**Hand-over after the visit to a town's drainage department**

They need a tethered, tracked pipe inspection crawler, so that nobody has to enter their storm drains and sewers. It must show both walls ahead and the way back along the tether, with its own light. The cameras may be aimed by hand before a run.

- **Pipes:** round, 400 to 1,000 mm bore, with silt and standing water to 10 m deep (1 bar, IP68).
- **Handling:** two people lower it and turn it into the pipe in a 1 m chamber. At most 30 kg, and 750 mm long without tether and recovery wire.
- **Work:** 5 kg of instruments on top, at least 0.2 m/s, and 100 N of pull on wet silt, which is what their tether drags.
- **Their reel:** 50 m of 12 mm tether with an aramid strength member, smallest bend radius 36 mm. It has two 2.5 mm² cores at 48 V and 10 A, one RS-485 pair and one pair for video.
- **Recovery:** the tether may be hauled with 1,000 N, and a separate 2 mm wire with 600 N.
- **Safety:** if the supply fails on a 30° ramp, it may creep but must not run away.

Their depot has spanners, hex keys and a bench, no more. Wearing parts, cameras and tracks must come off there without opening the electronics.

We expect to sell 50 a year. The price they named leaves us about €9,000 for parts and labour.

We are a sheet-metal and machining shop. Fifty a year pays for no moulds or press tools of our own, and our deburring drum takes nothing longer than 300 mm.

**Design reasoning**

## What the pipe and the tether ask

At the mass limit, with payload, the crawler weighs (30 + 5) × 9.81 = 343 N. I size the running gear for all of it on one track, as when the other hangs over a step.

At a friction of 0.5 on wet silt, which is an assumption, the most that the ground can take is 172 N. Ten metres of water press with 0.1 MPa on every sealed face.

Without ballast the crawler weighs 27 kg and displaces about 8.8 litres, both by estimate, so under water it could pull only (27 − 8.8) × 9.81 × 0.5 = 89 N. Four steel plates under the hull's spine therefore add 2.7 kg. They sit low between the tracks and come off from below, so their number can be corrected once the crawler has been weighed in water.

## Treads that meet a round wall

A track stands square when its middle plane passes through the pipe's axis. With pivots 16 mm from the centre line, 114 mm up and 79 mm from the track's middle, that takes 36° in a 500 mm pipe and 14° in a 1,000 mm one.

| Choice | Taken | Rejected, and why |
|---|---|---|
| Track angle | Each track swings 0 to 36° | Fixed at 25°: one edge of a 96 mm belt stands about 15 mm off the wall, both in a 500 and in a 1,000 mm pipe |
| Hull | Open shell round a small sealed box | Sealed hull: 1 bar puts 484 × 72 × 0.1 = 3.5 kN on the deck alone, and some 4 litres of air take 40 N off its tracks |
| Motor | Lengthwise inside the track, with a bevel pair | Crosswise: 170 mm long, with 84 mm between plates. In the hull: its shaft, 50 mm below the pivot, would need joints and a slide in the silt |
| Rollers | Plain plastic on fixed pins | Ball bearings: 56 bearings and 56 seals for 28 rollers, which the cost aim rules out |
| Belt tension | A screw on each side | One screw, 55 mm off the belt's middle: 400 N × 0.055 = 22 N m twists the fork |

The hull's underside slopes at 45°, so the belt's upper run has somewhere to go when the track swings.

## Holding the angle

Two milled arms carry each track on 8 mm shoulder screws. An M8 screw through an arc slot clamps each arm, 22 mm from the pivot. At 15 N m it presses with about 9.4 kN, so the two hold 2 × 9,400 × 0.15 × 0.022 = 62 N m. All 343 N on the track's outer edge gives 343 × 0.127 = 44 N m unswung, and 343 × 0.170 = 58 N m near 36°. With a sideways skid at the same moment it comes to √(343² + 172²) × 0.171 = 66 N m at about 15°, more than they hold, so the angle may slip then. This stays open: before release each arm needs a second clamp screw, or one farther from the pivot.

A plunger finds 0, 12, 24 and 36° and is not counted on to hold them. Parked, it lets any angle between be clamped.

## A drive that fits between two belt runs

The 42 mm gear motor lies in a 48 mm can, which clears the spacers below by 0.7 mm; a larger frame would hit them. The motor's 3,000 rpm goes through 32:1 and a 2:1 bevel pair to give 47 rpm. On a pitch radius of 54 mm that is 0.265 m/s.

| Per sprocket shaft | N m |
|---|---|
| One track using all the grip: 172 N × 0.054 | 9.3 |
| Rated | 10 |
| Motor's 0.32 × 64 × 0.68 efficiency | 13.9 |
| Peak, at the driver's 3.7 A limit | 19.8 |

Grip sets the pull, then, not the motor. The output shaft's 12 mm hexagon, counted as a round bar less its M6 hole, sees 19,800 / 311 = 64 MPa if one sprocket takes the peak. The shaft is hardened for its seals: two O-rings and a pressure-type lip seal at each end.

The belt has 73 pitches. Each run is pulled to 200 N, more than half the peak belt force of 19.8 / 0.054 = 367 N, so the slack run stays tight. Two inner ribs guide it on rollers, sprockets and idler. Rims on all rollers but the rearmost carry its edges for narrow pipes. The fork moves 20 mm, enough to slip the endless belt on.

## Stopping without a brake

A spring brake on each motor adds cost and two wires. The motor's eight are already taken by three phases, three Hall signals and their supply. Relays therefore short the windings when power goes. Downhill under power, the bridges brake the motors and a resistor screwed to the housing takes the energy.

## Hauling it out

The tether's aramid is cast into a steel cone on the rear panel. Its two M5 screws see 500 / 14.2 = 35 MPa each at 1,000 N, where even soft 304 takes 205. A tapered boot guards the bend.

A handle of 9.5 mm rod stands at each end. With 600 N in the middle of its 100 mm span, and its ends counted as free to turn, it sees 15,000 / 84.8 = 177 MPa, under the 205 MPa yield of 304.

## What each piece is made of

| Pieces | Material | Process and what it asks |
|---|---|---|
| Side plates, lower body, cover | 304 sheet, 3.04, 1.9 and 1.52 mm | Laser and bend; too long for the drum, so belt-brushed |
| End panels | 304, 4.76 mm | Laser; TIG welded to the lower body, then tapped |
| Fork plates, pod brackets, arm shims, ballast plates, spine | 304 sheet | Laser, bent where needed; under 300 mm, so tumbled |
| Pins, spacers, hubs, idler axles, handle eyes, anchor | 304 | Turned, from stock bar sizes where they allow |
| Output shafts, seal sleeves | 420 | Turned, hardened, ground where seals run |
| Sprockets, gear heads, motor mounts, arms, saddles, housing | 6061-T6 | Milled, anodised (the model still has the sprockets plain); keeps the thick pieces light |
| Idlers, flanges, drums, cans, seal carriers, pods | 6061-T6 | Turned, anodised; in the model only cans, seal carriers and the pods' light barriers are so far |
| Rollers, belt slides | Acetal | Turned; laser-cut |
| Tension lugs | Brass C360 | Milled, nickel-plated; a stainless screw does not gall in it |
| Handles; tension posts | 304 | Bent from rod; milled |
| Housing lid; controller board | 6061-T6; FR4 | Laser-cut; etched and reflowed |

Bends have an inside radius of one sheet thickness. Nothing needs a mould of ours. Both tracks use the same drive, fork plate and arm.

Belts, gear motors, bevel gears, bearings, seals, cameras, glass, glands and connectors are bought. The belt is bought to our sizes, and is the part whose price is least certain: its ribs, lugs and treads need a mould at the maker's. Before release we have to find a maker who already has one that fits, or change the wheels to suit a stock belt.

## Eyes, leads and the sealed box

Two pods look ahead from the shoulders and one looks back from the deck. Arc slots in their feet let them be aimed. One video pair carries one picture at a time, so the controller switches between cameras.

The milled housing has a cord seal under a 4.76 mm lid. At 1 bar, over the 72 mm between cords, the lid sees about 17 MPa (M = 0.1 × 72² / 8 = 65 N mm per mm).

Each drive's 7 mm cable runs back along the inner plate and rises near the pivot, so swinging the track hardly pulls it. Each pod has a 5 mm lead through a grommet. Every lead plugs into the housing from outside.

## Building it and taking it apart

1. Build and leak-test the drives on the bench. Build each track on its outer plate, then fit the inner plate, sprockets and belt.
2. Join saddles and spine, screw the ballast plates under the spine, and hang the tracks. A chosen shim at the front arm takes up the tolerances.
3. Screw on the welded lower body, then fit housing, tether, cover, pods and handles.

For new rollers, take the track off the hull, and the belt, its slide and the outer sprocket off the track. The outer plate then comes away with the idler. The pins' inner screws are locked harder, so the pins stay put and the rollers slide off.

## Check against the brief

| Target | Verdict |
|---|---|
| Pipes of 500 to 1,000 mm | Met; treads can be set square |
| Pipe of 400 mm | Fits, with 25 mm beside the tensioners and 64 mm over the rear pod. No angle in reach squares the treads, so it runs unswung on their outer edges; grip to be tested |
| 750 mm long | Met: 651, or 658 with the fork fully forward |
| Turning in a 1 m chamber | Met: 658 by 320 mm is 732 across corners, tether aside |
| 30 kg | To be weighed: 29.7 kg by estimate, 2.7 kg of it ballast, so there is no room for a fifth plate |
| 5 kg on top | Met for strength: 50 × 72 / 4 = 900 N mm on a 72 mm strip of deck is 32 MPa, against a yield of 205. The deck has no threads for instruments; they are strapped on through the shoulder slots |
| 0.2 m/s | Met: about 0.245, with 3.7 V lost in 50 m of tether at 5.4 A |
| 100 N pull | To be tested out of the water: 29.7 × 9.81 × 0.5 = 146 N empty. Under water it weighs less: with its ballast it displaces about 9.1 litres by estimate, which leaves (29.7 − 9.1) × 9.81 × 0.5 = 101 N, with hardly any to spare, so the pull on silt has to be measured under water too. If it falls short, the treads must grip better, as the mass limit leaves no room for more ballast |
| 10 m, IP68 | To be tested at 1 bar: drives and housing through their test ports, pods in water |
| 48 V, 10 A | Met: motors peak at 2 × 3.7 = 7.4 A, and the cameras add 9 W. RS-485 and video have a pair each |
| 36 mm tether radius | Estimated at 45 under a square pull of 147 N, to be tested. Missed if 1,000 N pulls square: about 45 × √(147 / 1,000) = 17. The anchor then needs a rigid guide of at least 36 mm radius, which isn't in the model yet |
| 1,000 N and 600 N | Met in the anchor's screws and the handle's rod, by the sums above; cast joint and welds to be tested, and the prying on the handle's M6 screws still to be worked out |
| No runaway at 30° | Creep to be tested; estimated at 10 mm/s where the tracks grip. Missed at a friction of 0.5: they slide, as tan 30° is 0.58, and gather speed until the tether is taut. There is no holding brake, so either way it ends up hanging on its tether. Before release the reel therefore needs a brake that closes by itself when the supply fails, leaves no slack and holds at least 343 × sin 30° = 172 N; theirs may have to be refitted, at extra cost. Which brake suits their reel, and who fits it, has to be worked out with them; the model below doesn't have it |
| Both walls and the way back, with light | To be tested: it depends on the lenses' field of view and on the eight lamps round each. One picture at a time, no powered aiming |
| Depot service | Met: cameras, tracks, belts and rollers come off with the lid shut. The rollers are wearing parts. The M8 clamps' 15 N m has to be judged by feel, as the depot has no torque wrench; that isn't good enough for the angle's hold, so a preset torque key must come with each crawler |
| €9,000 | Not costed; served by plain rollers, shared parts and catalogue gear motors. Suppliers' prices and our shop hours have to be added up before release |

design.py (build123d, millimetres) builds the pieces and their assembly, and ends with product, the parts list, where each made piece names the folder of its shop programs. Its other words: bodies: what moves as one, the first standing still; joins: how the copies of a body hold; joints: a tree, each at 0 in the pose drawn; stops: copies that meet at the end of a range; couples: gears, screws, belts and cables; rolls: how it runs on the floor; cables: drawn only; order: each copy with the way it comes from, and how far; show: about six seconds of the product at work; along: threaded on before the wire is fixed; carries: the load of its use; yearly: how many are made in a year; spec: the ratings, loads, sizes and flows of such a product; drives: what moves each axis; tools: tool points with their payload. Part 1 of 4:

FILE: design.py
"""Tethered, tracked pipe inspection crawler. x forward, y left, z up."""

import collections
import functools
import math

from build123d import *


# Stock
PANEL_T = 4.76  # 3/16 in: end panels, which carry the handles and the tether; ballast plates
PLATE_T = 3.04  # 11 gauge: side plates, fork plates, pod brackets
FRAME_T = 1.9  # 14 gauge: spine, lower body
SKIN_T = 1.52  # 16 gauge: cover
THIN_BAR = 7.938  # 5/16 in: roller axles
THICK_BAR = 9.525  # 3/8 in: spacers, fork bars, handles
EDGE = 0.5  # lead-in chamfer
SLIP = 0.04  # play of a pilot, taken off the shaft
SHAFT_GRIP, METAL_GRIP = 0.01, 0.02  # interference of a bearing on its shaft (k6) and in a turning wheel (N7)
SEAT_PLAY = 0.02  # of an outer ring that stands still in its seat (H7)
AXLE_PLAY = 0.01  # of an inner ring that stands still on its axle (g6)

# Metric threads and screws
PITCH = {2: 0.4, 3: 0.5, 4: 0.7, 5: 0.8, 6: 1, 8: 1, 10: 1, 12: 1.5, 16: 1.5}  # from M8 they are fine
CLEAR = {2: 2.4, 3: 3.4, 4: 4.5, 5: 5.5, 6: 6.6}
THREAD_DEPTH = {2: 7, 3: 6, 4: 9.5, 5: 11, 6: 12}
DRILL_POINT = 118
BUTTON_HEAD = {3: (5.7, 1.65, 2), 4: (7.6, 2.2, 2.5), 5: (9.5, 2.75, 3), 6: (10.5, 3.3, 4)}  # ISO 7380: diameter, height, key
CAP_HEAD = {2: (3.8, 2, 1.5), 4: (7, 4, 3), 5: (8.5, 5, 4), 6: (10, 6, 5), 8: (13, 8, 6)}  # ISO 4762
HEXAGON_HEAD = {4: (7, 2.8), 6: (10, 4)}  # ISO 4017: spanner, height
SINK_D = 9  # countersink of ISO 10642 M4
CLINCH = {4: (7.9, 5.4), 5: (8.7, 6.4)}  # body, shank
WASHER_T = 1.6  # M6, plain and large, and M8
WASHER_M3_T, WASHER_M4_T, THIN_NUT_T = 0.5, 0.8, 3

# Track frame
TRACK_X, TRACK_Y = 12, 95  # the origin of a track's sizes
HALF = 42  # from the middle of a track to the inside of its plates
PLATE_OUT = HALF + PLATE_T
PLATE_TOP, PLATE_BOTTOM, PLATE_REAR = 106, 27, -232
PLATE_HEEL = 98  # top edge behind the flange
FLANGE_X, FLANGE_W = (-219, 213), 33
RELIEF_W = 3.2  # bend relief at the flange's front end
WHEEL_GAP = 1.5
NOSE, NOSE_R, CHIN = (249, 78), 28, (243, 50)
NOSE_ARCS, NOSE_ARC_W, NOSE_ARC_SPAN = (7, 14, 21), 3.1, 78  # as wide as the sheet is thick
VENT_X, VENT_Z, VENT_PITCH, VENT_COUNT, VENT = -146, 46, (62.5, 11.5), 5, (24, 4.5)
INNER_VENTS = (1, 2, 4)  # the columns that the inner plate has beside its arms and the motor's cable
STATIONS = [-215, *(-143 + 73.5 * k for k in range(5)), 210]
ROLLER_Z, ROLLER_PAIR, TAB_R = 21, 22, 5
ROLLERS = [(x + way * ROLLER_PAIR / 2, ROLLER_Z) for x in STATIONS for way in (-1, 1)]
ROLLER_D, ROLLER_NECK, ROLLER_BORE, ROLLER_PLAY, ROLLER_RELIEF = 20, 11.4, 8.2, 0.3, 25  # the relief lets grit pass under the motor mount
SPACERS = [*((x, 34.5) for x in STATIONS[1:]), (127, 89)]
SLIDE_X, SLIDE_W, SLIDE_T = (-190, 206), 46, 9.53
SLIDE_SCREWS = [(x, y) for x in (-172, 8, 188) for y in (-16.5, 16.5)]
SLIDE_HOLE, SLIDE_SINK = 4.5, (9, 5.2)  # wide round their M3 screws, so that the acetal can grow
LEAD_HOLE, LEAD_TURN, LEAD_Z, LEAD_CLIPS = (26, 65), 30, 68, (-62, -125)  # the motor's cable leaves the track, and runs back along the inner plate
CLIP_W, CLIP_T, CLIP_SCREW, CLIP_END = 10, 1.2, 11.5, 16.5  # nylon P-clip: its band; from the cable to its screw and to its end
CLIP_HOLES = [(x, LEAD_Z + CLIP_SCREW) for x in LEAD_CLIPS]

# Belt and wheels
BELT_W, BELT_T, TREAD_H, CORD = 96, 6.5, 4.5, 1  # CORD: the pitch line lies this far inside the rubber
LUG_COUNT, LUG_H, EDGE_LUG_H, LUG_PLAY = 73, 3.5, 2.5, 0.3  # the lugs are round, as the gaps that drive them
GUIDE, GUIDE_LEAD, GUIDE_PLAY = (24, 27), 0.5, 0.5  # from the middle: an unbroken rib on each side, which rollers, sprockets and idler all guide
LANE = (37.2, 41.7)  # from the middle: the rollers' rims run between the drive lugs and the low lugs of the edge
BLOCK_COUNT, BLOCK_L, BLOCK_TIP, BLOCK_W, BLOCK_POINT, CROWN = 36, 27, 12, 45, 12, (12, 3)
NOTCH_D, NOTCH_DEPTH = 10, 4.2
SPROCKET_X, SPROCKET_D, SPROCKET_TEETH = -271, 106, 18
SPROCKET_Z = SPROCKET_D / 2 + BELT_T + TREAD_H
SPROCKET_FACE, SPROCKET_WEB, SPROCKET_CUP = 45.5, 4, 84
WHEEL_IN = GUIDE[1] + GUIDE_PLAY
SPROCKET_W = SPROCKET_FACE - WHEEL_IN
HUB_D, HUB_T, HUB_PILOT, HUB_BOSS, HUB_L, HUB_PCD = 46, 4.5, 24, 20, 10.5, 35
HUB_SPREAD = 40  # the screws stand on a rectangle, so that both sprockets of a shaft go on only with their teeth in line
IDLER_X, IDLER_Z, IDLER_D, IDLER_TEETH = 264, 75, 82, 14
IDLER_HALF, IDLER_WAIST, IDLER_CUP, IDLER_BORE, IDLER_FLOAT = 37.5, 40, 64, 23, 0.05
IDLER_BEARING, AXLE_SHOULDER = (12, 28, 8, 17.1), 16.5  # 6001 with C3 clearance: bore, outside, width, inner ring; its inner face
IDLER_SEAL, IDLER_SEAT, SLEEVE_L = (16, 30), 32, 8  # DIN 3760 16 x 30 x 7 and its outer face; it runs on a hardened sleeve

# Fork and tensioner
TRAVEL = (-13, 7)
FORK_PLAY = 0.2  # to each side plate, with the clamp screws eased
FORK_OUT = HALF - FORK_PLAY
FORK_IN = FORK_OUT - PLATE_T
FORK_R, FORK_HALF, FORK_TAIL, FORK_PILOT, FORK_PCD = 35, 24, 9, 36, 52
CLAMP_X, CLAMP_SPREAD = 197, 15.5  # the upper slot keeps clear of the bend
CLAMPS = [(CLAMP_X, IDLER_Z + way * CLAMP_SPREAD) for way in (-1, 1)]
SPARE_SLOT_X, SPARE_SLOT = 170, (16, 5)
AXLE_D, AXLE_END = 16, 38
AXLE_FLANGE_D, AXLE_FLANGE_T, AXLE_PILOT_L = 62, 5.5, 2.5
DRUM_D, DRUM_END, DRUM_WALL, DRUM_BASE = 66, 92, 3, 7
DRUM_SEAM = (9, 0.9, 0.5)  # from its end; width, depth
LUG_X, LUG_SIZE, POST_X, POST_SIZE = 158, (10, 20), 128, (8, 14)  # thickness, height
TENSION_OUT, TONGUE, TONGUE_PLAY = 10, 8, 0.3  # screw's axis off the plate; height of the tongues
TENSION_SLOT_X, TENSION_HEAD_X, TENSION_L, NUT_PLAY, POST_WASHER_D, POST_WASHER_T = (138, 214), 198, 80, 0.05, 15, 1
INNER_LUG_X, INNER_POST_X, INNER_SLOT_X, INNER_TENSION_L = 172, 196, (152, 186), 45  # a second screw, ahead of the front arm, draws the inner cheek

# Drive, about the sprocket's axis
MOTOR_RPM, GEARBOX_RATIO = 3000, 32
MODULE, PINION_TEETH, WHEEL_TEETH, TOOTH_W, BACKLASH = 1.5, 16, 32, 9, 0.15
PINION_SHOULDER, PINION_BACK, PINION_NECK = 26, 38, 18  # its hub runs in a bearing of its own, which takes the mesh's thrust and side load
PINION_KEY, PINION_KEY_SEAT, PINION_KEY_AT = (16, 3), 1.8, 29  # DIN 6885 A 3 x 3 x 16, as 42 mm gearboxes are sold on their 8 mm shaft
SHAFT_D, SHAFT_COLLAR, COLLAR_END, SHAFT_STEP, SHAFT_END, SHAFT_HEX = 15, 21, 4, 41, 51, 12  # the seals run on 15, so the bearings pass clear over their tracks
SHIM_T, CARRIER_SHIM, PINION_SHIM = 0.5, (22, 29.9), (20, 27.9)  # DIN 988, behind the outer rings; they are chosen to set the mesh and 0.05 of end float
KEY, KEY_SEAT = (12, 5), 3  # DIN 6885 A 5 x 5 x 12
SHAFT_BEARING, PINION_BEARING, BEARING_IN = (17, 30, 7, 21.2), (15, 28, 7, 19.2), 18  # 6903, 6902
SEAL_OD, SEAL_W, SEAL_DEPTH = 26, 7, 7.3  # DIN 3760 15 x 26 x 7
SEAL_GROOVES, SEAL_GROOVE, SEAL_LAND = (26.8, 30), (17.65, 2), 15.2  # O-rings 15 x 1.5, squeezed 12%
CARRIER_D, CARRIER_T, CARRIER_PCD, CARRIER_NOSE, CARRIER_END = 70, 5, 62, 36, 40.5
HEAD_R, HEAD_HALF, HEAD_FRONT, HEAD_CORNERS, HEAD_BORE = 34, 26, 38, (14, 5), 50
RING_SEAT = (2.6, 1.5)  # width and depth for a 2 mm O-ring round a pilot
MOUNT_PILOT, MOUNT_FRONT, MOUNT_BOTTOM, MOUNT_SHOULDER, MOUNT_BEVEL = 42, 80, -32, 46, 2.5
MOUNT_SINK, MOUNT_WALL = 7.5, 3  # the motor's screws lie behind the pinion's bearing
MOUNT_TOP = PLATE_TOP - PLATE_T - SPROCKET_Z
MOUNT_SIDE_SCREWS, MOUNT_TOP_SCREW = [(56.5, -26.5), (73, -26.5)], (68, 31)
MOTOR_D, MOTOR_FACE, MOTOR_L, GEARBOX_L, MOTOR_ROOM = 42, 41, 170, 50, 43
MOTOR_PILOT, MOTOR_PCD, MOTOR_SHAFT, MOTOR_SHAFT_L = 25, 32, 8, 24
CAN_D, CAN_L, CAN_END, CAN_PILOT_L, CAN_FLANGE, CAN_FLANGE_T, TIE_PCD = 48, 169, 7, 4, 68, 5, 60
CAN_WELL = (36, 20)  # behind the motor, for its plug and the cores that fan out to it
MOTOR_HEADER, MOTOR_PLUG, MOTOR_PLUG_IN, LATCH = (15.6, 9.4, 10), (12.8, 6.8, 14), 6.6, (3.4, 1, 0.6)  # Micro-Fit 3.0, 2 x 4; its latch: width, thickness, barb

# Cant joint
CANT, CANT_STEPS = 36, 3  # at 12, 24 and 36 degrees the treads stand square in pipes of 1100, 660 and 500
PIVOT, PIVOT_D, PIVOT_L, PIVOT_SEAT = (16, 114), 8, 20, 6  # ISO 7379 8 x 20; its shoulder stands so deep in a reamed seat
BUSH_D, BUSH_L = 10, 8  # flush with the face that meets the saddle
CANT_SCREW_R, CANT_SCREW_OUT, CANT_SCREW_D, CANT_SLOT = 22, 18, 8, 8.6  # the clamp screw: from the pivot, its angle from the plumb line, its size and its slot
INSERT_D, INSERT_L, INSERT_SUNK, INSERT_PITCH = 12, 15, 0.5, 1.25  # a stainless thread for it in the saddle
INDEX_R, INDEX_PIN, INDEX_HOLE, INDEX_TRAVEL = 39, 5, 5.1, 5
INDEX_THREAD, INDEX_HEXAGON, INDEX_KNOB = (10, 12), (13, 6), (21, 20)  # diameter or spanner, length
ARM_T, ARM_BOSS, ARM_EAR, ARM_FOOT, ARM_SCREWS, ARM_NOTCH = 12.5, 11, (1, 75, 90), (45, 98), (53, 90), 16  # the notch passes the motor's cable and its plug
ARM_SHIM_W, ARM_SHIM_T, ARM_SHIM_PLAY = 18, 0.76, 0.3  # chosen from 0.3 to 1.21, it takes up the frame's tolerances at the front saddle
SADDLE_X, SADDLE_T, SADDLE_HEEL, SADDLE_HIP, SADDLE_WAIST = 142, 18, (26, 68), (45, 78, 96), (26, 104)
SADDLE_ARM, SADDLE_REACH, SADDLE_SCREWS, SADDLE_POST, SADDLE_NOTCH = 10, 80, (48, 70), 16, 151
SADDLE_OUT = SADDLE_X + SADDLE_T / 2
ARMS_X = (-SADDLE_OUT - ARM_T / 2, SADDLE_OUT + ARM_SHIM_T + ARM_T / 2)
ARM_HOLES = [(x - TRACK_X, z) for x in ARMS_X for z in ARM_SCREWS]
SPINE_HALF, SPINE_Z, SPINE_TAB, SPINE_SCREWS, DRAIN_D = 20, (95, 142), (14, 126), (106.5, 118), 10
SPINE_END = SADDLE_X - SADDLE_T / 2
BALLAST, BALLAST_COUNT, BALLAST_SCREW_X = (260, 70), 4, 70  # length and width; it clears the motors' cables as the tracks swing

# Hull
KEEL_Z, FLANK_ANGLE, RIM_Z, RIM_Y, HULL_END, RIM_CORNER = 126, 45, 188, 78.5, 272, 12
FLANK_Y = (RIM_Z - KEEL_Z) / math.tan(math.radians(FLANK_ANGLE))
STANDOFF, RIM_SCREWS = (7.1, 6), [(x, y) for x in (-229, -76, 76, 229) for y in (-71.5, 71.5)]  # self-clinching, M4 x 6
COVER_Z = RIM_Z + STANDOFF[1] + SKIN_T
DECK_Z, DECK_HALF, DECK_END, SHOULDER_ANGLE, BOW_ANGLE, BOW_L, BOW_LIP = 228, 36, 242, 48, 45, 40, 7
SHOULDER_Y = DECK_HALF + (DECK_Z - COVER_Z) / math.tan(math.radians(SHOULDER_ANGLE))
HIP_GAP, HIP_RELIEF = 1.2, 3  # the cover's corners stay open
SLOT_W, SLOT_PITCH, END_SLOTS_X = 4, 15.5, 167
MIDDLE_SLOTS = [(k - 6.5) * SLOT_PITCH for k in range(14)]
END_SLOTS = [END_SLOTS_X + k * SLOT_PITCH for k in range(5)]
SHOULDER_SLOT, FLANK_SLOT = (5.5, 37.5), (19, 79)  # from the deck's edge, and from the keel
GROMMET_X, GROMMET_DOWN, GROMMET_HOLE, GROMMET_OD, GROMMET_BARB, GROMMET_BORE, GROMMET_LIP = 127, 21.5, 20, 27, 1, 15, 2  # an M12 plug passes the bore
KEEL_WINDOW_X, KEEL_WINDOW, KEEL_WINDOW_R, EDGING_T, EDGING_LIP = -198, (28, 15), 5, 1.2, 3
PANEL_HOLE_Z, PANEL_HOLE_D = 165, 3.2
HANDLE_Y, HANDLE_Z, HANDLE_LEAN, HANDLE_LEG, HANDLE_R = 50, 184, 15, 26, 14
EYE_D, EYE_L, EYE_MOUTH = 17, 24, 14  # the handle's welded eyes: round the screw; from there to the mouth, and across it; the neck is full enough for a socket
EYE_BACK, EYE_T, EYE_SPOT = 4.5, 11, 12  # from the middle to the flat on the panel; from there to the screw's seat, and across that
EYE_SOCKET, EYE_BEVEL = (9.6, 12), 1.5  # the rod sits so deep in the eye, and the weld fills the bevel round it
HOOK_L, HOOK_WIRE, HOOK_WIDE, HOOK_EYE, HOOK_UP = 80, 8, 40, 12, 21  # DIN 5299 C 80 x 8; how far up the leg it sits; the smallest whose gate passes the rod
WIRE_D, WIRE_EYE, FERRULE = 2, (7, 34), (7, 14)  # the recovery wire; radius and length of its eye; width and length of the ferrule

# Tether
TETHER_D, TETHER_WRAP, TETHER_Z, TETHER_HOLE = 12, 16, 163, 22  # the hole passes the tether's plug
TETHER_ARCH = [(-319, 158), (-367, 142), (-396, 110), (-426, 73)]  # x, z
GUARD_AT, GUARD_SLOPE, GUARD_D, GUARD_PITCH, GUARD_TURNS = (-470, 43), 8, 28, 19, 11
WRAP_BORE, WRAP_PITCH, WRAP_SEAM, WRAP_GAP, WRAP_TUCK = 12.4, 16, 2.4, 1, 30  # it starts so far from the boot, and ends so far under the guard
COUPLING_X, COUPLING_D, COUPLING_L, COUPLING_THREAD = -850, 30, 55, (22, 12)  # where its halves meet; each half; the thread's diameter and length
ANCHOR_D, ANCHOR_T, ANCHOR_NOSE, ANCHOR_L, ANCHOR_SCREW_Y = 46, 5, (25, 9), 26, 18  # flange; nose; length inside the panel's face
ANCHOR_BORE, ANCHOR_CONE = 12.5, 18.5  # the tether's aramid is spread in the cone, and cast in
BOOT_D, BOOT_TIP, BOOT_L = 21, 14, 70  # the bend restrictor holds the tether to a radius of 45 under a square pull of 147 N
BOOT_SEAT, BOOT_BEAD, BOOT_PLAY = 11, (23, 2), 0.1  # it is bonded so deep in the anchor, with its bead in a groove

# Electronics housing
BOX_Z, BOX_H, BOX_END, BOX_HALF, BOX_RIM, BOX_RIM_T, BOX_CORNER = 166, 41, 115, 36, 46, 10, 4
ROOM_END, ROOM_HALF, ROOM_CORNER, BOX_FLOOR = 105, 32, 8, 5
FOOT_END, FOOT_HALF, FOOT_T, FOOT_SCREW_Y = 150, 18, 7, 10
CORD_D, CORD_GROOVE, CORD_OUT = 3, (4, 2.3), 4  # width, depth; from the room's wall to the cord
LID_T, LID_SCREWS = 4.76, [(54 * k, y) for k in range(-2, 3) for y in (-42, 42)]
PORT_Z, PORT_Y, PORT_D, PORT_DEPTH = 21, 24.5, 16, 18  # M16 x 1.5
BOARD_L, BOARD_W, BOARD_T, BOARD_Z, BOARD_HOLE, BOARD_CORNER = 198, 60, 1.6, 10, 3.2, 3
LEDGE_X, LEDGE_Y, LEDGE_R, WELL_R = 64, 25, 5, 6.5
LEDGES = [(i * LEDGE_X, k * LEDGE_Y) for i in (-1, 1) for k in (-1, 1)]
PLUG_X, PLUG_Y, PLUG_Z = {-1: 83, 1: 77}, 19, BOX_Z + BOARD_Z + BOARD_T + 6  # where the leads plug into the board, at its rear and front
TAIL_D, TAIL_R, PLUG_TOP = 1.8, 5.5, BOX_Z + BOARD_Z + BOARD_T + 17.6  # single cores, 18 AWG at most, bend down into the top of a mated Micro-Fit
RIB_X, RIB_HALF, RIB_GAP, RIDGE_W = -15, 16, 0.8, 7  # the heat rib under the motor bridges, its gap to the board, and the ridge on it that the board is screwed to
PAD, PAD_OUT = (10, 50, 1), 9  # a thermal pad on each side of the ridge, squeezed 20%
BOARD_SCREWS = [*LEDGES, *((RIB_X, k * LEDGE_Y) for k in (-1, 0, 1))]
RESISTOR_AT, RESISTOR, RESISTOR_TAB, RESISTOR_HOLE = (-94.5, 27), (10, 15.4, 4.5), (6.2, 1.3), (3.7, 2.8)  # the brake resistor, TO-220: its screw; body; tab; hole, and from there to its end
RESISTOR_LEG, RESISTOR_PITCH, RESISTOR_REACH, RESISTOR_DRILL, RESISTOR_THREAD = (0.8, 0.5, 2.6), 5.08, 16.5, 1.1, 5.5  # its legs bend down into the board, so far from the screw
RESISTOR_PINS = [(RESISTOR_AT[0] + way * RESISTOR_PITCH / 2, RESISTOR_AT[1] - RESISTOR_REACH) for way in (-1, 1)]
SHELF = (-89, 13.5)  # the corner of the shelf that cools it, and of the board's notch
PROBE_AT, PROBE, PROBE_PLUG = (98.5, -8), (10, 36, 0.8), (92, -12)  # a leak probe on the floor at each end, and its plug on the board
GLAND = {12: (14, 19, 5), 16: (18, 21, 7)}  # spanner, height, cable
SOCKET_L, SOCKET_D, SOCKET_HEX, PLUG_L, PLUG_D = 22, 15, 6, 46, 21  # the tether's
M12_FACE, M12_TAIL, M12_DEEP, M12_PLUG_D, M12_PLUG_L = 4, 15, 9, 14.5, 38  # IEC 61076-2-101 and -113, for pods and drives
TEST_SEAL = (8.7, 14, 1)

# Camera pods
POD_D, POD_L, POD_BORE, POD_PCD, POD_SCREW_COUNT, POD_H = 38, 55, 28, 33, 6, 32
BEZEL_T, BEZEL_BORE, POD_CAP_T = 3, 24, 10
WINDOW_D, WINDOW_T, WINDOW_RING, WINDOW_SEAT, POD_LEDGE = 27.5, 3, (23, 2.5), 7, (21, 2.5)
WINDOW_HOLE, BARRIER_FLANGE, BARRIER_BORE, BOND = 14, (15, 1), 10.5, 0.1  # the lamps shine through a ring of glass, and a black sleeve in it holds the lens's own window
LENS_WINDOW, LENS_WINDOW_SEAT = (12, 2), 2.5
HOOD, LENS_SEAL_T, LENS_SEAL_GAP = (11, 13, 1.5), 1.5, 1  # black foam shuts the gap between the lens's hood and the sleeve
CAMERA_RECESS, CAMERA_HEADER, CAMERA_PLUG, CAMERA_PLUG_IN = (14, 6), (11.4, 6, 6), (9.8, 4.5, 7), 5  # JST PH, 4 poles
CAP_PILOT_L, CAP_GROOVE, CAP_SCREW_Y, CAP_ROOM, CAP_WALL = 6, (25.6, 2), 13, 13, 6
PEG_R, PEG_D, PEG_L, PEG_HOLE = 9.3, 2, 5, (2.1, 4)  # the camera's peg, and the holes that stand it upright on the deck or on either shoulder
RING_ROOM = (WINDOW_SEAT - WINDOW_T) / 2  # one O-ring on each side of the window, and one that presses the camera onto its ledge
FOOT_REACH, AIM_R, AIM = 30, 11.5, 25
BRACKET_HOLE, HEAD_ROOM = 17.5, 4.6
FRONT_POD_X, FRONT_POD_DOWN, REAR_POD_X = 155, 19.5, -166

BOTTOM = (Align.CENTER, Align.CENTER, Align.MIN)
TOP = (Align.CENTER, Align.CENTER, Align.MAX)
X, Y, Z = Vector(1, 0, 0), Vector(0, 1, 0), Vector(0, 0, 1)


# ---------------------------------------------------------------- shared features

def sin(angle):
    return math.sin(math.radians(angle))


def cos(angle):
    return math.cos(math.radians(angle))


def at(origin, way=Z, x_dir=None):
    """A place whose z axis points along way."""
    return Location(Plane(origin, x_dir or (Y if abs(Vector(way).X) > 0.9 else X), way))


def ring_of(pcd, count=4, start=45):
    return [(pcd / 2 * cos(start + 360 * k / count), pcd / 2 * sin(start + 360 * k / count)) for k in range(count)]


def around(place, points, z=0):
    return [place * Pos(x, y, z) for x, y in points]


def tap_drill(d):
    return round(d - PITCH[d], 2)


def drill_depth(d, depth):
    return depth + 2 * PITCH[d]


def section_of(points):
    """The half section of a round piece, from (diameter, z) points."""
    with BuildSketch(Plane.XZ) as half:
        Polygon(*[(d / 2, z) for d, z in points], align=None)
    return half.sketch


@functools.cache
def tapped(d, depth=None):
    """What drill and tap take out of a blind hole, downward from z = 0."""
    depth, core = depth or THREAD_DEPTH[d], tap_drill(d)
    bottom = drill_depth(d, depth)
    with BuildPart() as hole:
        revolve(section_of([(0, 0), (d, 0), (d, -depth), (core, -depth), (core, -bottom), (0, -bottom - core / 2 / math.tan(math.radians(DRILL_POINT / 2)))]), Axis.Z)
    return hole.part


def corners(sketch, *points):
    return [sketch.vertices().sort_by_distance(p)[0] for p in points]


def bent_section(points, t):
    """The section of a sheet that lies on the left of the points; its bends have an inside radius of t."""
    points = [Vector(p) for p in points]
    normals = [Z.cross((b - a).normalized()) for a, b in zip(points, points[1:])]
    pairs = list(zip([normals[0], *normals], [*normals, normals[-1]]))
    back = [p + (m + n) * (t / (1 + m.dot(n))) for p, (m, n) in zip(points, pairs)]
    with BuildSketch() as section:
        Polygon(*points, *back[::-1], align=None)
        for p, q, (m, n) in list(zip(points, back, pairs))[1:-1]:
            outer, inner = (p, q) if m.cross(n).Z > 0 else (q, p)
            fillet(corners(section, outer), 2 * t)
            fillet(corners(section, inner), t)
    return section.sketch


def notches(d, teeth):
    """The gaps of a wheel that the belt's lugs lie in."""
    with BuildSketch() as gaps:
        with PolarLocations(d / 2 + NOTCH_D / 2 - NOTCH_DEPTH, teeth):
            Circle(NOTCH_D / 2)
    return gaps.sketch


def ring_seat(d):
    """The seat of an O-ring at the mouth of a bore d, with the bore's lead-in, downward from z = 0."""
    w, h = RING_SEAT
    with BuildPart() as seat:
        revolve(section_of([(0, 0), (d + 2 * w, 0), (d + 2 * w, -h), (d + 0.6, -h), (d, -h - 0.3), (0, -h - 0.3)]), Axis.Z)
    return seat.part


# ---------------------------------------------------------------- track frame

def nose_arcs():
    with BuildSketch() as arcs:
        for r in NOSE_ARCS:
            for middle in (0, 180):
                SlotArc(CenterArc((0, 0), r, middle - NOSE_ARC_SPAN / 2, NOSE_ARC_SPAN), NOSE_ARC_W)
    return arcs.sketch


def side_plate(outer):
    """A side plate whose inside is y = 0 and whose flange points to -y."""
    tab, low, reach = ROLLER_PAIR / 2 + TAB_R, ROLLER_Z - TAB_R, CLEAR[6] - 6
    edge = [p for x in STATIONS for p in ((x - tab, PLATE_BOTTOM), (x - tab, low), (x + tab, low), (x + tab, PLATE_BOTTOM))][1:-2]
    toe, notch = (STATIONS[-1] + tab - 1.5, low), FLANGE_X[1] + RELIEF_W
    slot, post, columns = (TENSION_SLOT_X, POST_X, range(VENT_COUNT)) if outer else (INNER_SLOT_X, INNER_POST_X, INNER_VENTS)
    with BuildPart() as plate:
        with BuildSketch(Plane.XZ) as flat:
            nose = [CHIN, (NOSE[0], CHIN[1]), (NOSE[0], PLATE_TOP), (notch, PLATE_TOP), (notch, PLATE_HEEL)] if outer else [(CHIN[0] - 8, CHIN[1] - 14), (CHIN[0] - 8, PLATE_HEEL)]
            Polygon(*edge, toe, *nose, (PLATE_REAR, PLATE_HEEL), align=None)
            fillet(corners(flat, toe, *[p for p in edge if p[1] == low]), TAB_R)
            fillet(corners(flat, *[p for p in edge if p[1] != low]), 2)
            with Locations((SPROCKET_X, SPROCKET_Z)):
                Circle(SPROCKET_D / 2 + WHEEL_GAP, mode=Mode.SUBTRACT)
            if outer:
                fillet(corners(flat, CHIN), 8)
                with Locations(NOSE):
                    Circle(NOSE_R)
                    add(nose_arcs(), mode=Mode.SUBTRACT)
                with Locations(*[(SPARE_SLOT_X, z) for _, z in CLAMPS]):
                    SlotOverall(*SPARE_SLOT, mode=Mode.SUBTRACT)
            else:
                with Locations((IDLER_X + TRAVEL[0], IDLER_Z)):
                    Circle(DRUM_D / 2 + WHEEL_GAP, mode=Mode.SUBTRACT)
                with Locations(LEAD_HOLE):
                    Circle(GROMMET_HOLE / 2, mode=Mode.SUBTRACT)
                with Locations(*ARM_HOLES):
                    Circle(CLEAR[6] / 2, mode=Mode.SUBTRACT)
                with Locations(*CLIP_HOLES):
                    Circle(4 / 2, mode=Mode.SUBTRACT)
            with Locations((sum(slot) / 2, IDLER_Z)):
                RectangleRounded(slot[1] - slot[0], TONGUE + TONGUE_PLAY, 2, mode=Mode.SUBTRACT)
            with Locations((post, IDLER_Z)):
                RectangleRounded(POST_SIZE[0] + TONGUE_PLAY, TONGUE + TONGUE_PLAY, 0.3, mode=Mode.SUBTRACT)
            with Locations(*[(VENT_X + i * VENT_PITCH[0], VENT_Z + k * VENT_PITCH[1]) for i in columns for k in range(VENT_COUNT)]):
                SlotOverall(*VENT, mode=Mode.SUBTRACT)
            with Locations(*[(x + sum(TRAVEL) / 2, z) for x, z in CLAMPS]):  # their ends stop the fork
                SlotCenterToCenter(TRAVEL[1] - TRAVEL[0] - reach, CLEAR[6], mode=Mode.SUBTRACT)
            with Locations(*ROLLERS):
                Circle(CLEAR[5] / 2, mode=Mode.SUBTRACT)
            with Locations(*SPACERS, *[(SPROCKET_X + x, SPROCKET_Z + z) for x, z in MOUNT_SIDE_SCREWS]):
                Circle(CLEAR[6] / 2, mode=Mode.SUBTRACT)
        extrude(amount=PLATE_T, dir=Y)
        with BuildSketch(Plane.YZ.offset(FLANGE_X[0])):
            add(bent_section([(PLATE_T, PLATE_HEEL), (PLATE_T, PLATE_TOP), (PLATE_T - FLANGE_W, PLATE_TOP)], PLATE_T))
        extrude(amount=FLANGE_X[1] - FLANGE_X[0], dir=X)
        with BuildSketch(Plane.XY.offset(PLATE_TOP)):
            with Locations(*[(x, y - HALF) for x, y in SLIDE_SCREWS if y > 0]):
                Circle(3 / 2)
            with Locations((SPROCKET_X + MOUNT_TOP_SCREW[0], MOUNT_TOP_SCREW[1] - HALF)):
                Circle(CLEAR[5] / 2)
        extrude(amount=-PLATE_T, mode=Mode.SUBTRACT)
    return plate.part


def mirrored(part):
    with BuildPart() as other:
        mirror(part, Plane.XZ)
    return other.part


@functools.cache
def make_outer_plate_left():
    return side_plate(True)


def make_outer_plate_right():
    return mirrored(make_outer_plate_left())


@functools.cache
def make_inner_plate_right():
    return side_plate(False)


def make_inner_plate_left():
    return mirrored(make_inner_plate_right())


def cross_bar(d, half, thread):
    with BuildPart() as bar:
        Cylinder(d / 2, 2 * half)
        chamfer(bar.edges().filter_by(GeomType.CIRCLE), 0.3)
        with Locations(at((0, 0, half)), at((0, 0, -half), -Z)):
            add(tapped(thread), mode=Mode.SUBTRACT)
    return bar.part


def make_roller_axle():
    return cross_bar(THIN_BAR, HALF, 5)


def make_spacer():
    return cross_bar(THICK_BAR, HALF, 6)


def make_fork_bar():
    return cross_bar(THICK_BAR, FORK_IN, 6)


ROLLER_END, ROLLER_DRUM, ROLLER_RIM = HALF - ROLLER_PLAY, GUIDE[0] - GUIDE_PLAY, (LANE[0] + GUIDE_PLAY, LANE[1] - GUIDE_PLAY)


def roller_outside(shoulder):
    return [(ROLLER_NECK, ROLLER_END), (ROLLER_NECK, shoulder), (ROLLER_D, shoulder), (ROLLER_D, 0)]


def make_roller():
    """Its drum runs between the belt's guide ribs, and its rims carry the belt's edges on a pipe's wall."""
    with BuildPart() as roller:
        revolve(section_of([(ROLLER_BORE, ROLLER_END), *roller_outside(ROLLER_RIM[1]), (ROLLER_BORE, 0)]), Axis.Z)
        with BuildSketch(Plane.XY.offset(ROLLER_DRUM)):
            Circle(ROLLER_D)
            Circle(ROLLER_NECK / 2, mode=Mode.SUBTRACT)
        extrude(amount=ROLLER_RIM[0] - ROLLER_DRUM, mode=Mode.SUBTRACT)
        mirror(about=Plane.XY)
    return roller.part


def make_rear_roller():
    """Without rims: it stands close to the sprockets, which carry the belt's edges there."""
    with BuildPart() as roller:
        revolve(section_of([(ROLLER_BORE, ROLLER_END), *roller_outside(ROLLER_DRUM), (ROLLER_BORE, 0)]), Axis.Z)
        mirror(about=Plane.XY)
    return roller.part


def make_belt_slide():
    with BuildPart() as slide:
        with BuildSketch():
            with Locations((sum(SLIDE_X) / 2, 0)):
                RectangleRounded(SLIDE_X[1] - SLIDE_X[0], SLIDE_W, 12)
        extrude(amount=SLIDE_T)
        with Locations(*[(x, y, SLIDE_T) for x, y in SLIDE_SCREWS]):
            CounterBoreHole(SLIDE_HOLE / 2, SLIDE_SINK[0] / 2, SLIDE_SINK[1])
    return slide.part


# ---------------------------------------------------------------- belt and wheels

BELT_WHEELS = [(Vector(SPROCKET_X, SPROCKET_Z), SPROCKET_D / 2), (Vector(ROLLERS[-1]), ROLLER_D / 2), (Vector(IDLER_X, IDLER_Z), IDLER_D / 2)]


def belt_line(out):
    """The loop that lies so far outside the belt's inner face."""
    runs = [math.degrees(math.atan2((b - a).Y, (b - a).X) - math.acos((r - s) / (b - a).length)) for (a, r), (b, s) in zip(BELT_WHEELS, [*BELT_WHEELS[1:], BELT_WHEELS[0]])]
    with BuildLine(mode=Mode.PRIVATE) as loop:
        arcs = [CenterArc(c, r + out, runs[k - 1], (runs[k] - runs[k - 1]) % 360) for k, (c, r) in enumerate(BELT_WHEELS)]
        for a, b in zip(arcs, [*arcs[1:], arcs[0]]):
            Line(a @ 1, b @ 0)
    return loop.wire()


def belt_points(out, count, shift=0):
    """Evenly spaced points of the pitch line, moved out to that depth, each with the way that points out of the loop."""
    line, middle = belt_line(CORD), Vector(0, SPROCKET_Z)
    points = [(line @ ((k + shift) / count), Z.cross(line % ((k + shift) / count))) for k in range(count)]
    points = [(p, n if n.dot(p - middle) > 0 else -n) for p, n in points]
    return [(p + n * (out - CORD), n) for p, n in points]


def wheel_phase(centre, way):
    """The angle, from +x toward +z, of a lug that lies on that side of a wheel."""
    p = max((p for p, _ in belt_points(0, LUG_COUNT)), key=lambda p: way * p.X) - Vector(centre)
    return math.degrees(math.atan2(p.Y, p.X))


def make_belt():
    """Endless corded rubber track, as it lies on its wheels; its width runs along z."""
    inside, outside, tread = (Face(belt_line(out)) for out in (0, BELT_T, BELT_T + TREAD_H))
    with BuildPart() as crown:
        extrude(tread, BELT_W / 2, both=True)
        for end in (0, -1):
            face = crown.faces().sort_by(Axis.Z)[end]
            chamfer(face.edges(), CROWN[1], CROWN[0], reference=face)
    with BuildPart() as guide:
        with BuildSketch(Plane.XY.offset(GUIDE[0])):
            add(inside)
            add(Face(belt_line(-LUG_H)), mode=Mode.SUBTRACT)
        extrude(amount=GUIDE[1] - GUIDE[0])
        chamfer(guide.faces().sort_by(Axis.Z)[0].inner_wires()[0].edges(), GUIDE_LEAD)
        mirror(about=Plane.XY)
    with BuildPart() as belt:
        for way in (1, -1):
            with BuildSketch(*[Plane(p + Z * (way * BELT_W / 2), Z * -way, n) for p, n in belt_points(0, BLOCK_COUNT, (1 + way) / 4)]):
                Polygon((-1, -BLOCK_L / 2), (BLOCK_W - BLOCK_POINT, -BLOCK_L / 2), (BLOCK_W, -BLOCK_TIP / 2), (BLOCK_W, BLOCK_TIP / 2), (BLOCK_W - BLOCK_POINT, BLOCK_L / 2), (-1, BLOCK_L / 2), align=None)
            extrude(amount=BELT_T + TREAD_H + 1)
        add(crown.part, mode=Mode.INTERSECT)
        extrude(outside, BELT_W / 2, both=True)
        extrude(inside, BELT_W, both=True, mode=Mode.SUBTRACT)
        for height, (start, end) in ((LUG_H, (sum(GUIDE) / 2, LANE[0])), (EDGE_LUG_H, (LANE[1], BELT_W / 2))):
            with BuildSketch(Plane.XY.offset(start), Plane.XY.offset(-end)):
                with Locations(*[p for p, _ in belt_points(NOTCH_D / 2 - NOTCH_DEPTH, LUG_COUNT)]):
                    Circle(NOTCH_D / 2 - LUG_PLAY)
                add(Face(belt_line(-height)), mode=Mode.SUBTRACT)
            extrude(amount=end - start)
        add(guide.part)
    return belt.part


HUB_SCREWS = [(i * HUB_PCD / 2 * cos(HUB_SPREAD), k * HUB_PCD / 2 * sin(HUB_SPREAD)) for i in (-1, 1) for k in (-1, 1)]
SPROCKET_INSIDE = [(SPROCKET_CUP + 2 * EDGE, SPROCKET_W), (SPROCKET_CUP, SPROCKET_W - EDGE), (SPROCKET_CUP, SPROCKET_WEB), (HUB_PILOT, SPROCKET_WEB), (HUB_PILOT, 0.3), (HUB_PILOT + 0.6, 0)]


def make_sprocket():
    """A cup over the seal carrier; its outer face is z = 0."""
    with BuildPart() as wheel:
        revolve(section_of([*SPROCKET_INSIDE, (SPROCKET_D, 0), (SPROCKET_D, SPROCKET_W)]), Axis.Z)
        extrude(notches(SPROCKET_D, SPROCKET_TEETH), SPROCKET_W, mode=Mode.SUBTRACT)
        with Locations(*[(x, y, SPROCKET_WEB) for x, y in HUB_SCREWS]):
            CounterSinkHole(CLEAR[4] / 2, SINK_D / 2, SPROCKET_WEB, 90)
    return wheel.part


HUB_FLANGE = SPROCKET_FACE - SHAFT_STEP
HUB_BACK = [(HUB_PILOT - SLIP - 2 * EDGE, 0), (HUB_PILOT - SLIP, EDGE), (HUB_PILOT - SLIP, HUB_FLANGE), (HUB_D, HUB_FLANGE), (HUB_D, HUB_FLANGE + HUB_T - EDGE)]
HUB_FRONT = [(HUB_BOSS - 0.6, HUB_L), (HUB_BOSS, HUB_L - 0.3), (HUB_BOSS, HUB_FLANGE + HUB_T), (HUB_D - 2 * EDGE, HUB_FLANGE + HUB_T), HUB_BACK[-1]]


def make_sprocket_hub():
    with BuildPart() as hub:
        revolve(section_of([(0, 0), *HUB_BACK[:-1], *HUB_FRONT[::-1], (0, HUB_L)]), Axis.Z)
        with BuildSketch():
            RegularPolygon(SHAFT_HEX / 2, 6, major_radius=False)
            with Locations(*HUB_SCREWS):
                Circle(4 / 2)
        extrude(amount=HUB_L, mode=Mode.SUBTRACT)
    return hub.part


AXLE_BEARING_OUT, IDLER_SEAL_IN = AXLE_SHOULDER + IDLER_BEARING[2], IDLER_SEAT - SEAL_DEPTH
IDLER_INSIDE = [(IDLER_CUP, IDLER_HALF), (IDLER_CUP, IDLER_SEAT), (IDLER_SEAL[1] + 0.6, IDLER_SEAT), (IDLER_SEAL[1], IDLER_SEAT - 0.9), (IDLER_SEAL[1], IDLER_SEAL_IN),
                (IDLER_BEARING[1] + 0.6, IDLER_SEAL_IN), (IDLER_BEARING[1] - METAL_GRIP, IDLER_SEAL_IN - 0.3), (IDLER_BEARING[1] - METAL_GRIP, AXLE_SHOULDER - IDLER_FLOAT),
                (IDLER_BORE, AXLE_SHOULDER - IDLER_FLOAT)]


def make_idler():
    """Two toothed rims, outside the belt's guide ribs, on a hub that is packed with grease between two lip seals."""
    with BuildPart() as idler:
        revolve(section_of([*IDLER_INSIDE, (IDLER_BORE, 0), (IDLER_WAIST, 0), (IDLER_WAIST, WHEEL_IN), (IDLER_D, WHEEL_IN), (IDLER_D, IDLER_HALF)]), Axis.Z)
        extrude(notches(IDLER_D, IDLER_TEETH), IDLER_HALF, mode=Mode.SUBTRACT)
        mirror(about=Plane.XY)
    return idler.part


# ---------------------------------------------------------------- fork and tensioner

AXLE_OUTSIDE = [(IDLER_BEARING[0] - 2 * EDGE, AXLE_END), (IDLER_BEARING[0] - AXLE_PLAY, AXLE_END - EDGE), (IDLER_BEARING[0] - AXLE_PLAY, AXLE_SHOULDER), (AXLE_D, AXLE_SHOULDER), (AXLE_D, 0)]
AXLE_SEAT, AXLE_BOSS = IDLER_BEARING[0] + 0.03, AXLE_BEARING_OUT + SLEEVE_L  # reamed; the bosses clamp sleeves and inner rings
SLEEVE_BORE = IDLER_BEARING[0] + 0.1  # sealed to the axle by retaining compound


def sleeve_outside(stock=0):
    """stock is left on the diameter for grinding."""
    return [(IDLER_SEAL[0] - 1, SLEEVE_L), (IDLER_SEAL[0] + stock, SLEEVE_L - 1 - stock), (IDLER_SEAL[0] + stock, 0)]


def make_seal_sleeve():
    with BuildPart() as part:
        revolve(section_of([*sleeve_outside(), (SLEEVE_BORE, 0), (SLEEVE_BORE, SLEEVE_L)]), Axis.Z)
    return part.part


def make_idler_axle():
    with BuildPart() as axle:
        revolve(section_of([(0, 0), (0, AXLE_END), *AXLE_OUTSIDE]), Axis.Z)
        mirror(about=Plane.XY)
        with Locations((0, 0, AXLE_END)):
            add(tapped(6), mode=Mode.SUBTRACT)
        with Locations(at(Z * -AXLE_END, -Z)):
            add(tapped(4), mode=Mode.SUBTRACT)
    return axle.part


def make_fork_plate():
    """About the idler's axis; the same for both sides."""
    bar, lug = CLAMP_X - IDLER_X, LUG_X - IDLER_X
    with BuildPart() as plate:
        with BuildSketch() as flat:
            side = [(0, FORK_HALF), (bar - 7, FORK_HALF), (bar - 7 - FORK_HALF + FORK_TAIL, FORK_TAIL), (lug, FORK_TAIL)]
            Polygon(*side, *[(x, -y) for x, y in side[::-1]], align=None)
            fillet(corners(flat, *[(x, way * y) for x, y in side[1:3] for way in (-1, 1)]), 5)
            Circle(FORK_R)
            with Locations((lug, 0)):
                Circle(FORK_TAIL)
            with Locations((lug, 0), (INNER_LUG_X - IDLER_X, 0)):
                Circle(CLEAR[5] / 2, mode=Mode.SUBTRACT)
            with Locations((INNER_POST_X - IDLER_X - sum(TRAVEL) / 2, 0)):  # passes the inner post's washer
                SlotCenterToCenter(TRAVEL[1] - TRAVEL[0], POST_WASHER_D + 1, mode=Mode.SUBTRACT)
            Circle(FORK_PILOT / 2, mode=Mode.SUBTRACT)
            with Locations((bar, CLAMP_SPREAD), (bar, -CLAMP_SPREAD)):
                Circle(CLEAR[6] / 2, mode=Mode.SUBTRACT)
        extrude(amount=PLATE_T)
        with Locations(*[(x, y, PLATE_T) for x, y in ring_of(FORK_PCD)]):
            CounterSinkHole(CLEAR[4] / 2, SINK_D / 2, counter_sink_angle=90)
    return plate.part


FORK_SPIGOT, AXLE_FLANGE_OUT = FORK_PILOT - 0.3, FORK_IN + AXLE_PILOT_L  # in a laser-cut hole
AXLE_SOCKET = [(AXLE_SEAT + 0.6, AXLE_BOSS), (AXLE_SEAT, AXLE_BOSS + 0.3), (AXLE_SEAT, AXLE_END + 0.5)]
AXLE_FLANGE_BACK = [(AXLE_D, AXLE_BOSS), (AXLE_D, FORK_IN - AXLE_FLANGE_T), (AXLE_FLANGE_D - 2 * EDGE, FORK_IN - AXLE_FLANGE_T), (AXLE_FLANGE_D, FORK_IN - AXLE_FLANGE_T + EDGE), (AXLE_FLANGE_D, FORK_IN)]
AXLE_FLANGE_FRONT = [(FORK_SPIGOT - 2 * EDGE, AXLE_FLANGE_OUT), (FORK_SPIGOT, AXLE_FLANGE_OUT - EDGE), (FORK_SPIGOT, FORK_IN), (AXLE_FLANGE_D, FORK_IN)]


def make_axle_flange():
    """z runs outward from the middle of the track."""
    with BuildPart() as flange:
        revolve(section_of([*AXLE_FLANGE_BACK[:-1], *AXLE_FLANGE_FRONT[::-1], (0, AXLE_FLANGE_OUT), (0, AXLE_SOCKET[-1][1]), *AXLE_SOCKET[::-1]]), Axis.Z)
        with Locations((0, 0, AXLE_FLANGE_OUT)):  # for the axle's end screw, behind the outer plate's nose
            CounterSinkHole(CLEAR[4] / 2, SINK_D / 2, counter_sink_angle=90)
        with Locations(*[(x, y, FORK_IN) for x, y in ring_of(FORK_PCD)]):
            Hole(4 / 2)
    return flange.part


DRUM_FLOOR, DRUM_SEAM_AT = FORK_OUT + DRUM_BASE, DRUM_END - DRUM_SEAM[0]
DRUM_OUTSIDE = [(AXLE_D, AXLE_BOSS), (AXLE_D, FORK_IN - 1), (FORK_SPIGOT - 2 * EDGE, FORK_IN - 1), (FORK_SPIGOT, FORK_IN - 1 + EDGE), (FORK_SPIGOT, FORK_OUT), (DRUM_D, FORK_OUT), (DRUM_D, DRUM_END - 1), (DRUM_D - 2, DRUM_END)]
DRUM_INSIDE = [(DRUM_D - 2 * DRUM_WALL + 2 * EDGE, DRUM_END), (DRUM_D - 2 * DRUM_WALL, DRUM_END - EDGE), (DRUM_D - 2 * DRUM_WALL, DRUM_FLOOR)]
DRUM_SOCKET = [*AXLE_SOCKET, (CLEAR[6], AXLE_SOCKET[-1][1])]


def make_idler_drum():
    """Carries the inner end of the idler's axle, and guards the gap between the tracks."""
    with BuildPart() as drum:
        revolve(section_of([*DRUM_OUTSIDE, *DRUM_INSIDE, (CLEAR[6], DRUM_FLOOR), *DRUM_SOCKET[::-1]]), Axis.Z)
        with Locations(*[(x, y, DRUM_FLOOR) for x, y in ring_of(FORK_PCD)]):
            Hole(4 / 2, DRUM_BASE)
        with BuildSketch(Plane.XY.offset(DRUM_SEAM_AT)):
            Circle(DRUM_D)
            Circle(DRUM_D / 2 - DRUM_SEAM[2], mode=Mode.SUBTRACT)
        extrude(amount=DRUM_SEAM[1], mode=Mode.SUBTRACT)
    return drum.part


def tension_block(size, shoulder, tip, bore):
    """About the tension screw's axis, z; the tongue lies toward -x, from shoulder to tip."""
    t, h = size
    with BuildPart() as block:
        with BuildSketch():
            Circle(h / 2)
            Rectangle(shoulder, h, align=(Align.MAX, Align.CENTER))
            Rectangle(tip, TONGUE, align=(Align.MAX, Align.CENTER))
            Circle(bore / 2, mode=Mode.SUBTRACT)
        extrude(amount=t / 2, both=True)
        with Locations(at((-tip, 0, 0), -X)):
            Hole(5 / 2, tip)
    return block.part


LUG_TIP, POST_TIP, POST_BORE = TENSION_OUT + PLATE_T + FORK_PLAY, TENSION_OUT + PLATE_T - TONGUE_PLAY, 6.2


def make_tension_lug():
    return tension_block(LUG_SIZE, TENSION_OUT - TONGUE_PLAY, LUG_TIP, 6)


def make_tension_post():
    return tension_block(POST_SIZE, TENSION_OUT, POST_TIP, POST_BORE)

# ---------------------------------------------------------------- drive

def make_gear_head():
    """About the output shaft, y; the motor lies along +x."""
    with BuildPart() as head:
        with BuildSketch(Plane.XZ) as side:
            Polygon((-HEAD_R, -HEAD_R), (HEAD_FRONT, -HEAD_R), (HEAD_FRONT, HEAD_R), (-HEAD_R, HEAD_R), align=None)
            for end, radius in zip((0, -1), HEAD_CORNERS):
                fillet(side.vertices().group_by(Axis.X)[end], radius)
            Circle(HEAD_BORE / 2, mode=Mode.SUBTRACT)
        extrude(amount=HEAD_HALF, both=True)
        with Locations(at(Y * HEAD_HALF, Y), at(Y * -HEAD_HALF, -Y)):
            add(ring_seat(HEAD_BORE), mode=Mode.SUBTRACT)
            with Locations(*ring_of(CARRIER_PCD)):
                add(tapped(4), mode=Mode.SUBTRACT)
        with Locations(at(X * HEAD_FRONT, X)):
            Cylinder(MOUNT_PILOT / 2, HEAD_FRONT, align=TOP, mode=Mode.SUBTRACT)
            add(ring_seat(MOUNT_PILOT), mode=Mode.SUBTRACT)
            with Locations(*ring_of(TIE_PCD)):
                add(tapped(4), mode=Mode.SUBTRACT)
        with Locations(at(X * -HEAD_R, -X)):  # test port, M8 x 1
            Hole(8 / 2, HEAD_R)
    return head.part


def mount_cheek():
    """What is cut from each side of the motor mount to clear a sprocket."""
    with BuildSketch() as cheek:
        Circle(SPROCKET_D / 2 + WHEEL_GAP)
        Rectangle(2 * MOUNT_SHOULDER, 2 * MOUNT_FRONT)
    return cheek.sketch


MOUNT_ROLLERS = [(x - SPROCKET_X, z - SPROCKET_Z) for x, z in ROLLERS[:2]]
PINION_SEAT = (PINION_BEARING[1] + SEAT_PLAY, PINION_BEARING[2] + SHIM_T)  # bore, depth


def make_motor_mount():
    """In the gear head's coordinates."""
    with BuildPart() as mount:
        with BuildSketch(Plane.YZ.offset(HEAD_FRONT)) as front:
            Polygon((-HALF, MOUNT_BOTTOM), (HALF, MOUNT_BOTTOM), (HALF, MOUNT_TOP), (-HALF, MOUNT_TOP), align=None)
            chamfer(front.vertices().group_by(Axis.Y)[-1], MOUNT_BEVEL)
            with Locations(*ring_of(TIE_PCD)):
                Circle(CLEAR[4] / 2, mode=Mode.SUBTRACT)
        extrude(amount=MOUNT_FRONT - HEAD_FRONT)
        with Locations(at(X * HEAD_FRONT, -X)):
            Cylinder((MOUNT_PILOT - SLIP) / 2, HEAD_FRONT - PINION_SHOULDER, align=BOTTOM)
        with Locations(at(X * PINION_SHOULDER, -X)):
            Hole(PINION_SEAT[0] / 2, PINION_SEAT[1])
        chamfer(mount.faces().sort_by(Axis.X)[0].edges(), EDGE)
        with Locations(*around(at(X * PINION_SHOULDER, -X), ring_of(MOTOR_PCD))):
            Hole(MOUNT_SINK / 2, MOTOR_FACE - MOUNT_WALL - PINION_SHOULDER)
        with Locations(at(X * MOUNT_FRONT, X)):
            Cylinder(MOTOR_ROOM / 2, MOUNT_FRONT - MOTOR_FACE, align=TOP, mode=Mode.SUBTRACT)
            Cylinder(CAN_D / 2, CAN_PILOT_L + EDGE, align=TOP, mode=Mode.SUBTRACT)
            add(ring_seat(CAN_D), mode=Mode.SUBTRACT)
            Hole((MOTOR_PILOT + SLIP) / 2)
            with Locations(*ring_of(MOTOR_PCD)):
                Hole(CLEAR[4] / 2)
        with BuildSketch(Plane(Y * HALF, X, Y), Plane(Y * -HALF, X, -Y)):
            add(mount_cheek())
        extrude(amount=HEAD_HALF - HALF, mode=Mode.SUBTRACT)
        with Locations(*[at((x, 0, z), Y) for x, z in MOUNT_ROLLERS]):
            Hole(ROLLER_RELIEF / 2)
        with Locations(*[at((x, way * HALF, z), Y * way) for x, z in MOUNT_SIDE_SCREWS for way in (-1, 1)]):
            add(tapped(6), mode=Mode.SUBTRACT)
        with Locations(*[(MOUNT_TOP_SCREW[0], way * MOUNT_TOP_SCREW[1], MOUNT_TOP) for way in (-1, 1)]):
            add(tapped(5), mode=Mode.SUBTRACT)
    return mount.part


CAN_FLOOR = CAN_L - CAN_END
CAN_MOUTH = [(CAN_D - SLIP - 2 * EDGE, -CAN_PILOT_L), (CAN_D - SLIP, EDGE - CAN_PILOT_L), (CAN_D - SLIP, 0), (CAN_FLANGE, 0), (CAN_FLANGE, CAN_FLANGE_T)]
CAN_OUTSIDE = [(CAN_D - 4, CAN_L), (CAN_D, CAN_L - 2), (CAN_D, CAN_FLANGE_T), (CAN_FLANGE, CAN_FLANGE_T)]
CAN_INSIDE = [(MOTOR_ROOM + 2 * EDGE, -CAN_PILOT_L), (MOTOR_ROOM, EDGE - CAN_PILOT_L), (MOTOR_ROOM, CAN_FLOOR - CAN_WELL[1]), (CAN_WELL[0], CAN_FLOOR - CAN_WELL[1])]


def make_motor_can():
    with BuildPart() as can:
        revolve(section_of([*CAN_MOUTH[:-1], *CAN_OUTSIDE[::-1], (16, CAN_L), (16, CAN_FLOOR), (CAN_WELL[0], CAN_FLOOR), *CAN_INSIDE[::-1]]), Axis.Z)
        with Locations(*[(x, y, CAN_FLANGE_T) for x, y in ring_of(TIE_PCD)]):
            Hole(CLEAR[4] / 2, CAN_FLANGE_T)
    return can.part


BEARING_OUT, SEAL_IN, CARRIER_BACK = BEARING_IN + SHAFT_BEARING[2], CARRIER_END - SEAL_DEPTH, HEAD_HALF + CARRIER_T
CARRIER_PILOT = [(HEAD_BORE - SLIP - 2 * EDGE, BEARING_IN), (HEAD_BORE - SLIP, BEARING_IN + EDGE), (HEAD_BORE - SLIP, HEAD_HALF), (CARRIER_D, HEAD_HALF), (CARRIER_D, CARRIER_BACK)]
CARRIER_OUTSIDE = [(CARRIER_NOSE - 2 * EDGE, CARRIER_END), (CARRIER_NOSE, CARRIER_END - EDGE), (CARRIER_NOSE, CARRIER_BACK), (CARRIER_D, CARRIER_BACK)]
SEAT_FLOOR = BEARING_OUT + SHIM_T
CARRIER_SEAT = [(SHAFT_BEARING[1] + 2 * EDGE, BEARING_IN), (SHAFT_BEARING[1] + SEAT_PLAY, BEARING_IN + EDGE), (SHAFT_BEARING[1] + SEAT_PLAY, SEAT_FLOOR),
                (SEAL_LAND + 0.6, SEAT_FLOOR), (SEAL_LAND, SEAT_FLOOR + 0.3), (SEAL_LAND, SEAL_IN)]
CARRIER_SEAL = [(SEAL_OD + 0.6, CARRIER_END), (SEAL_OD, CARRIER_END - 0.9), (SEAL_OD, SEAL_IN), (SEAL_LAND, SEAL_IN)]


def make_seal_carrier():
    """z runs outward from the middle of the track: bearing, shim, two O-rings with grease between them, lip seal."""
    with BuildPart() as carrier:
        revolve(section_of([*CARRIER_PILOT[:-1], *CARRIER_OUTSIDE[::-1], *CARRIER_SEAL[:-1], *CARRIER_SEAT[::-1]]), Axis.Z)
        with Locations(*[(0, 0, z) for z in SEAL_GROOVES]):
            Cylinder(SEAL_GROOVE[0] / 2, SEAL_GROOVE[1], align=BOTTOM, mode=Mode.SUBTRACT)
        with Locations(*[(x, y, CARRIER_BACK) for x, y in ring_of(CARRIER_PCD)]):
            Hole(CLEAR[4] / 2, CARRIER_T)
    return carrier.part


SHAFT_STUB, SHAFT_SEAT, KEY_AT = 13.6, SHAFT_BEARING[0] + SHAFT_GRIP, (COLLAR_END + BEARING_IN) / 2


def shaft_end(shoulder, stock=0):
    """One end of the output shaft, from its tip to the collar; stock is left on the diameter for grinding."""
    return [(SHAFT_STUB - 2, SHAFT_END), (SHAFT_STUB, SHAFT_END - 1), (SHAFT_STUB, SHAFT_STEP), (SHAFT_D - 0.6, SHAFT_STEP), (SHAFT_D + stock, SHAFT_STEP - 0.7), (SHAFT_D + stock, BEARING_OUT),
            (SHAFT_BEARING[0] - 0.6, BEARING_OUT), (SHAFT_SEAT + stock, BEARING_OUT - EDGE), (SHAFT_SEAT + stock, shoulder), (SHAFT_COLLAR, shoulder)]


def make_output_shaft():
    with BuildPart() as shaft:
        revolve(section_of([(0, SHAFT_END), *shaft_end(COLLAR_END), *[(d, -z) for d, z in shaft_end(BEARING_IN)[::-1]], (0, -SHAFT_END)]), Axis.Z)
        with BuildSketch(Plane.XY.offset(SHAFT_STEP), Plane.XY.offset(-SHAFT_END)):
            Circle(SHAFT_D)
            RegularPolygon((SHAFT_HEX - 2 * SLIP) / 2, 6, major_radius=False, mode=Mode.SUBTRACT)
        extrude(amount=SHAFT_END - SHAFT_STEP, mode=Mode.SUBTRACT)
        with BuildSketch(Plane((SHAFT_BEARING[0] / 2 - KEY_SEAT, 0, KEY_AT), Z, X)):
            SlotOverall(*KEY)
        extrude(amount=KEY[1], mode=Mode.SUBTRACT)
        with Locations(at(Z * SHAFT_END), at(Z * -SHAFT_END, -Z)):
            add(tapped(6), mode=Mode.SUBTRACT)
    return shaft.part
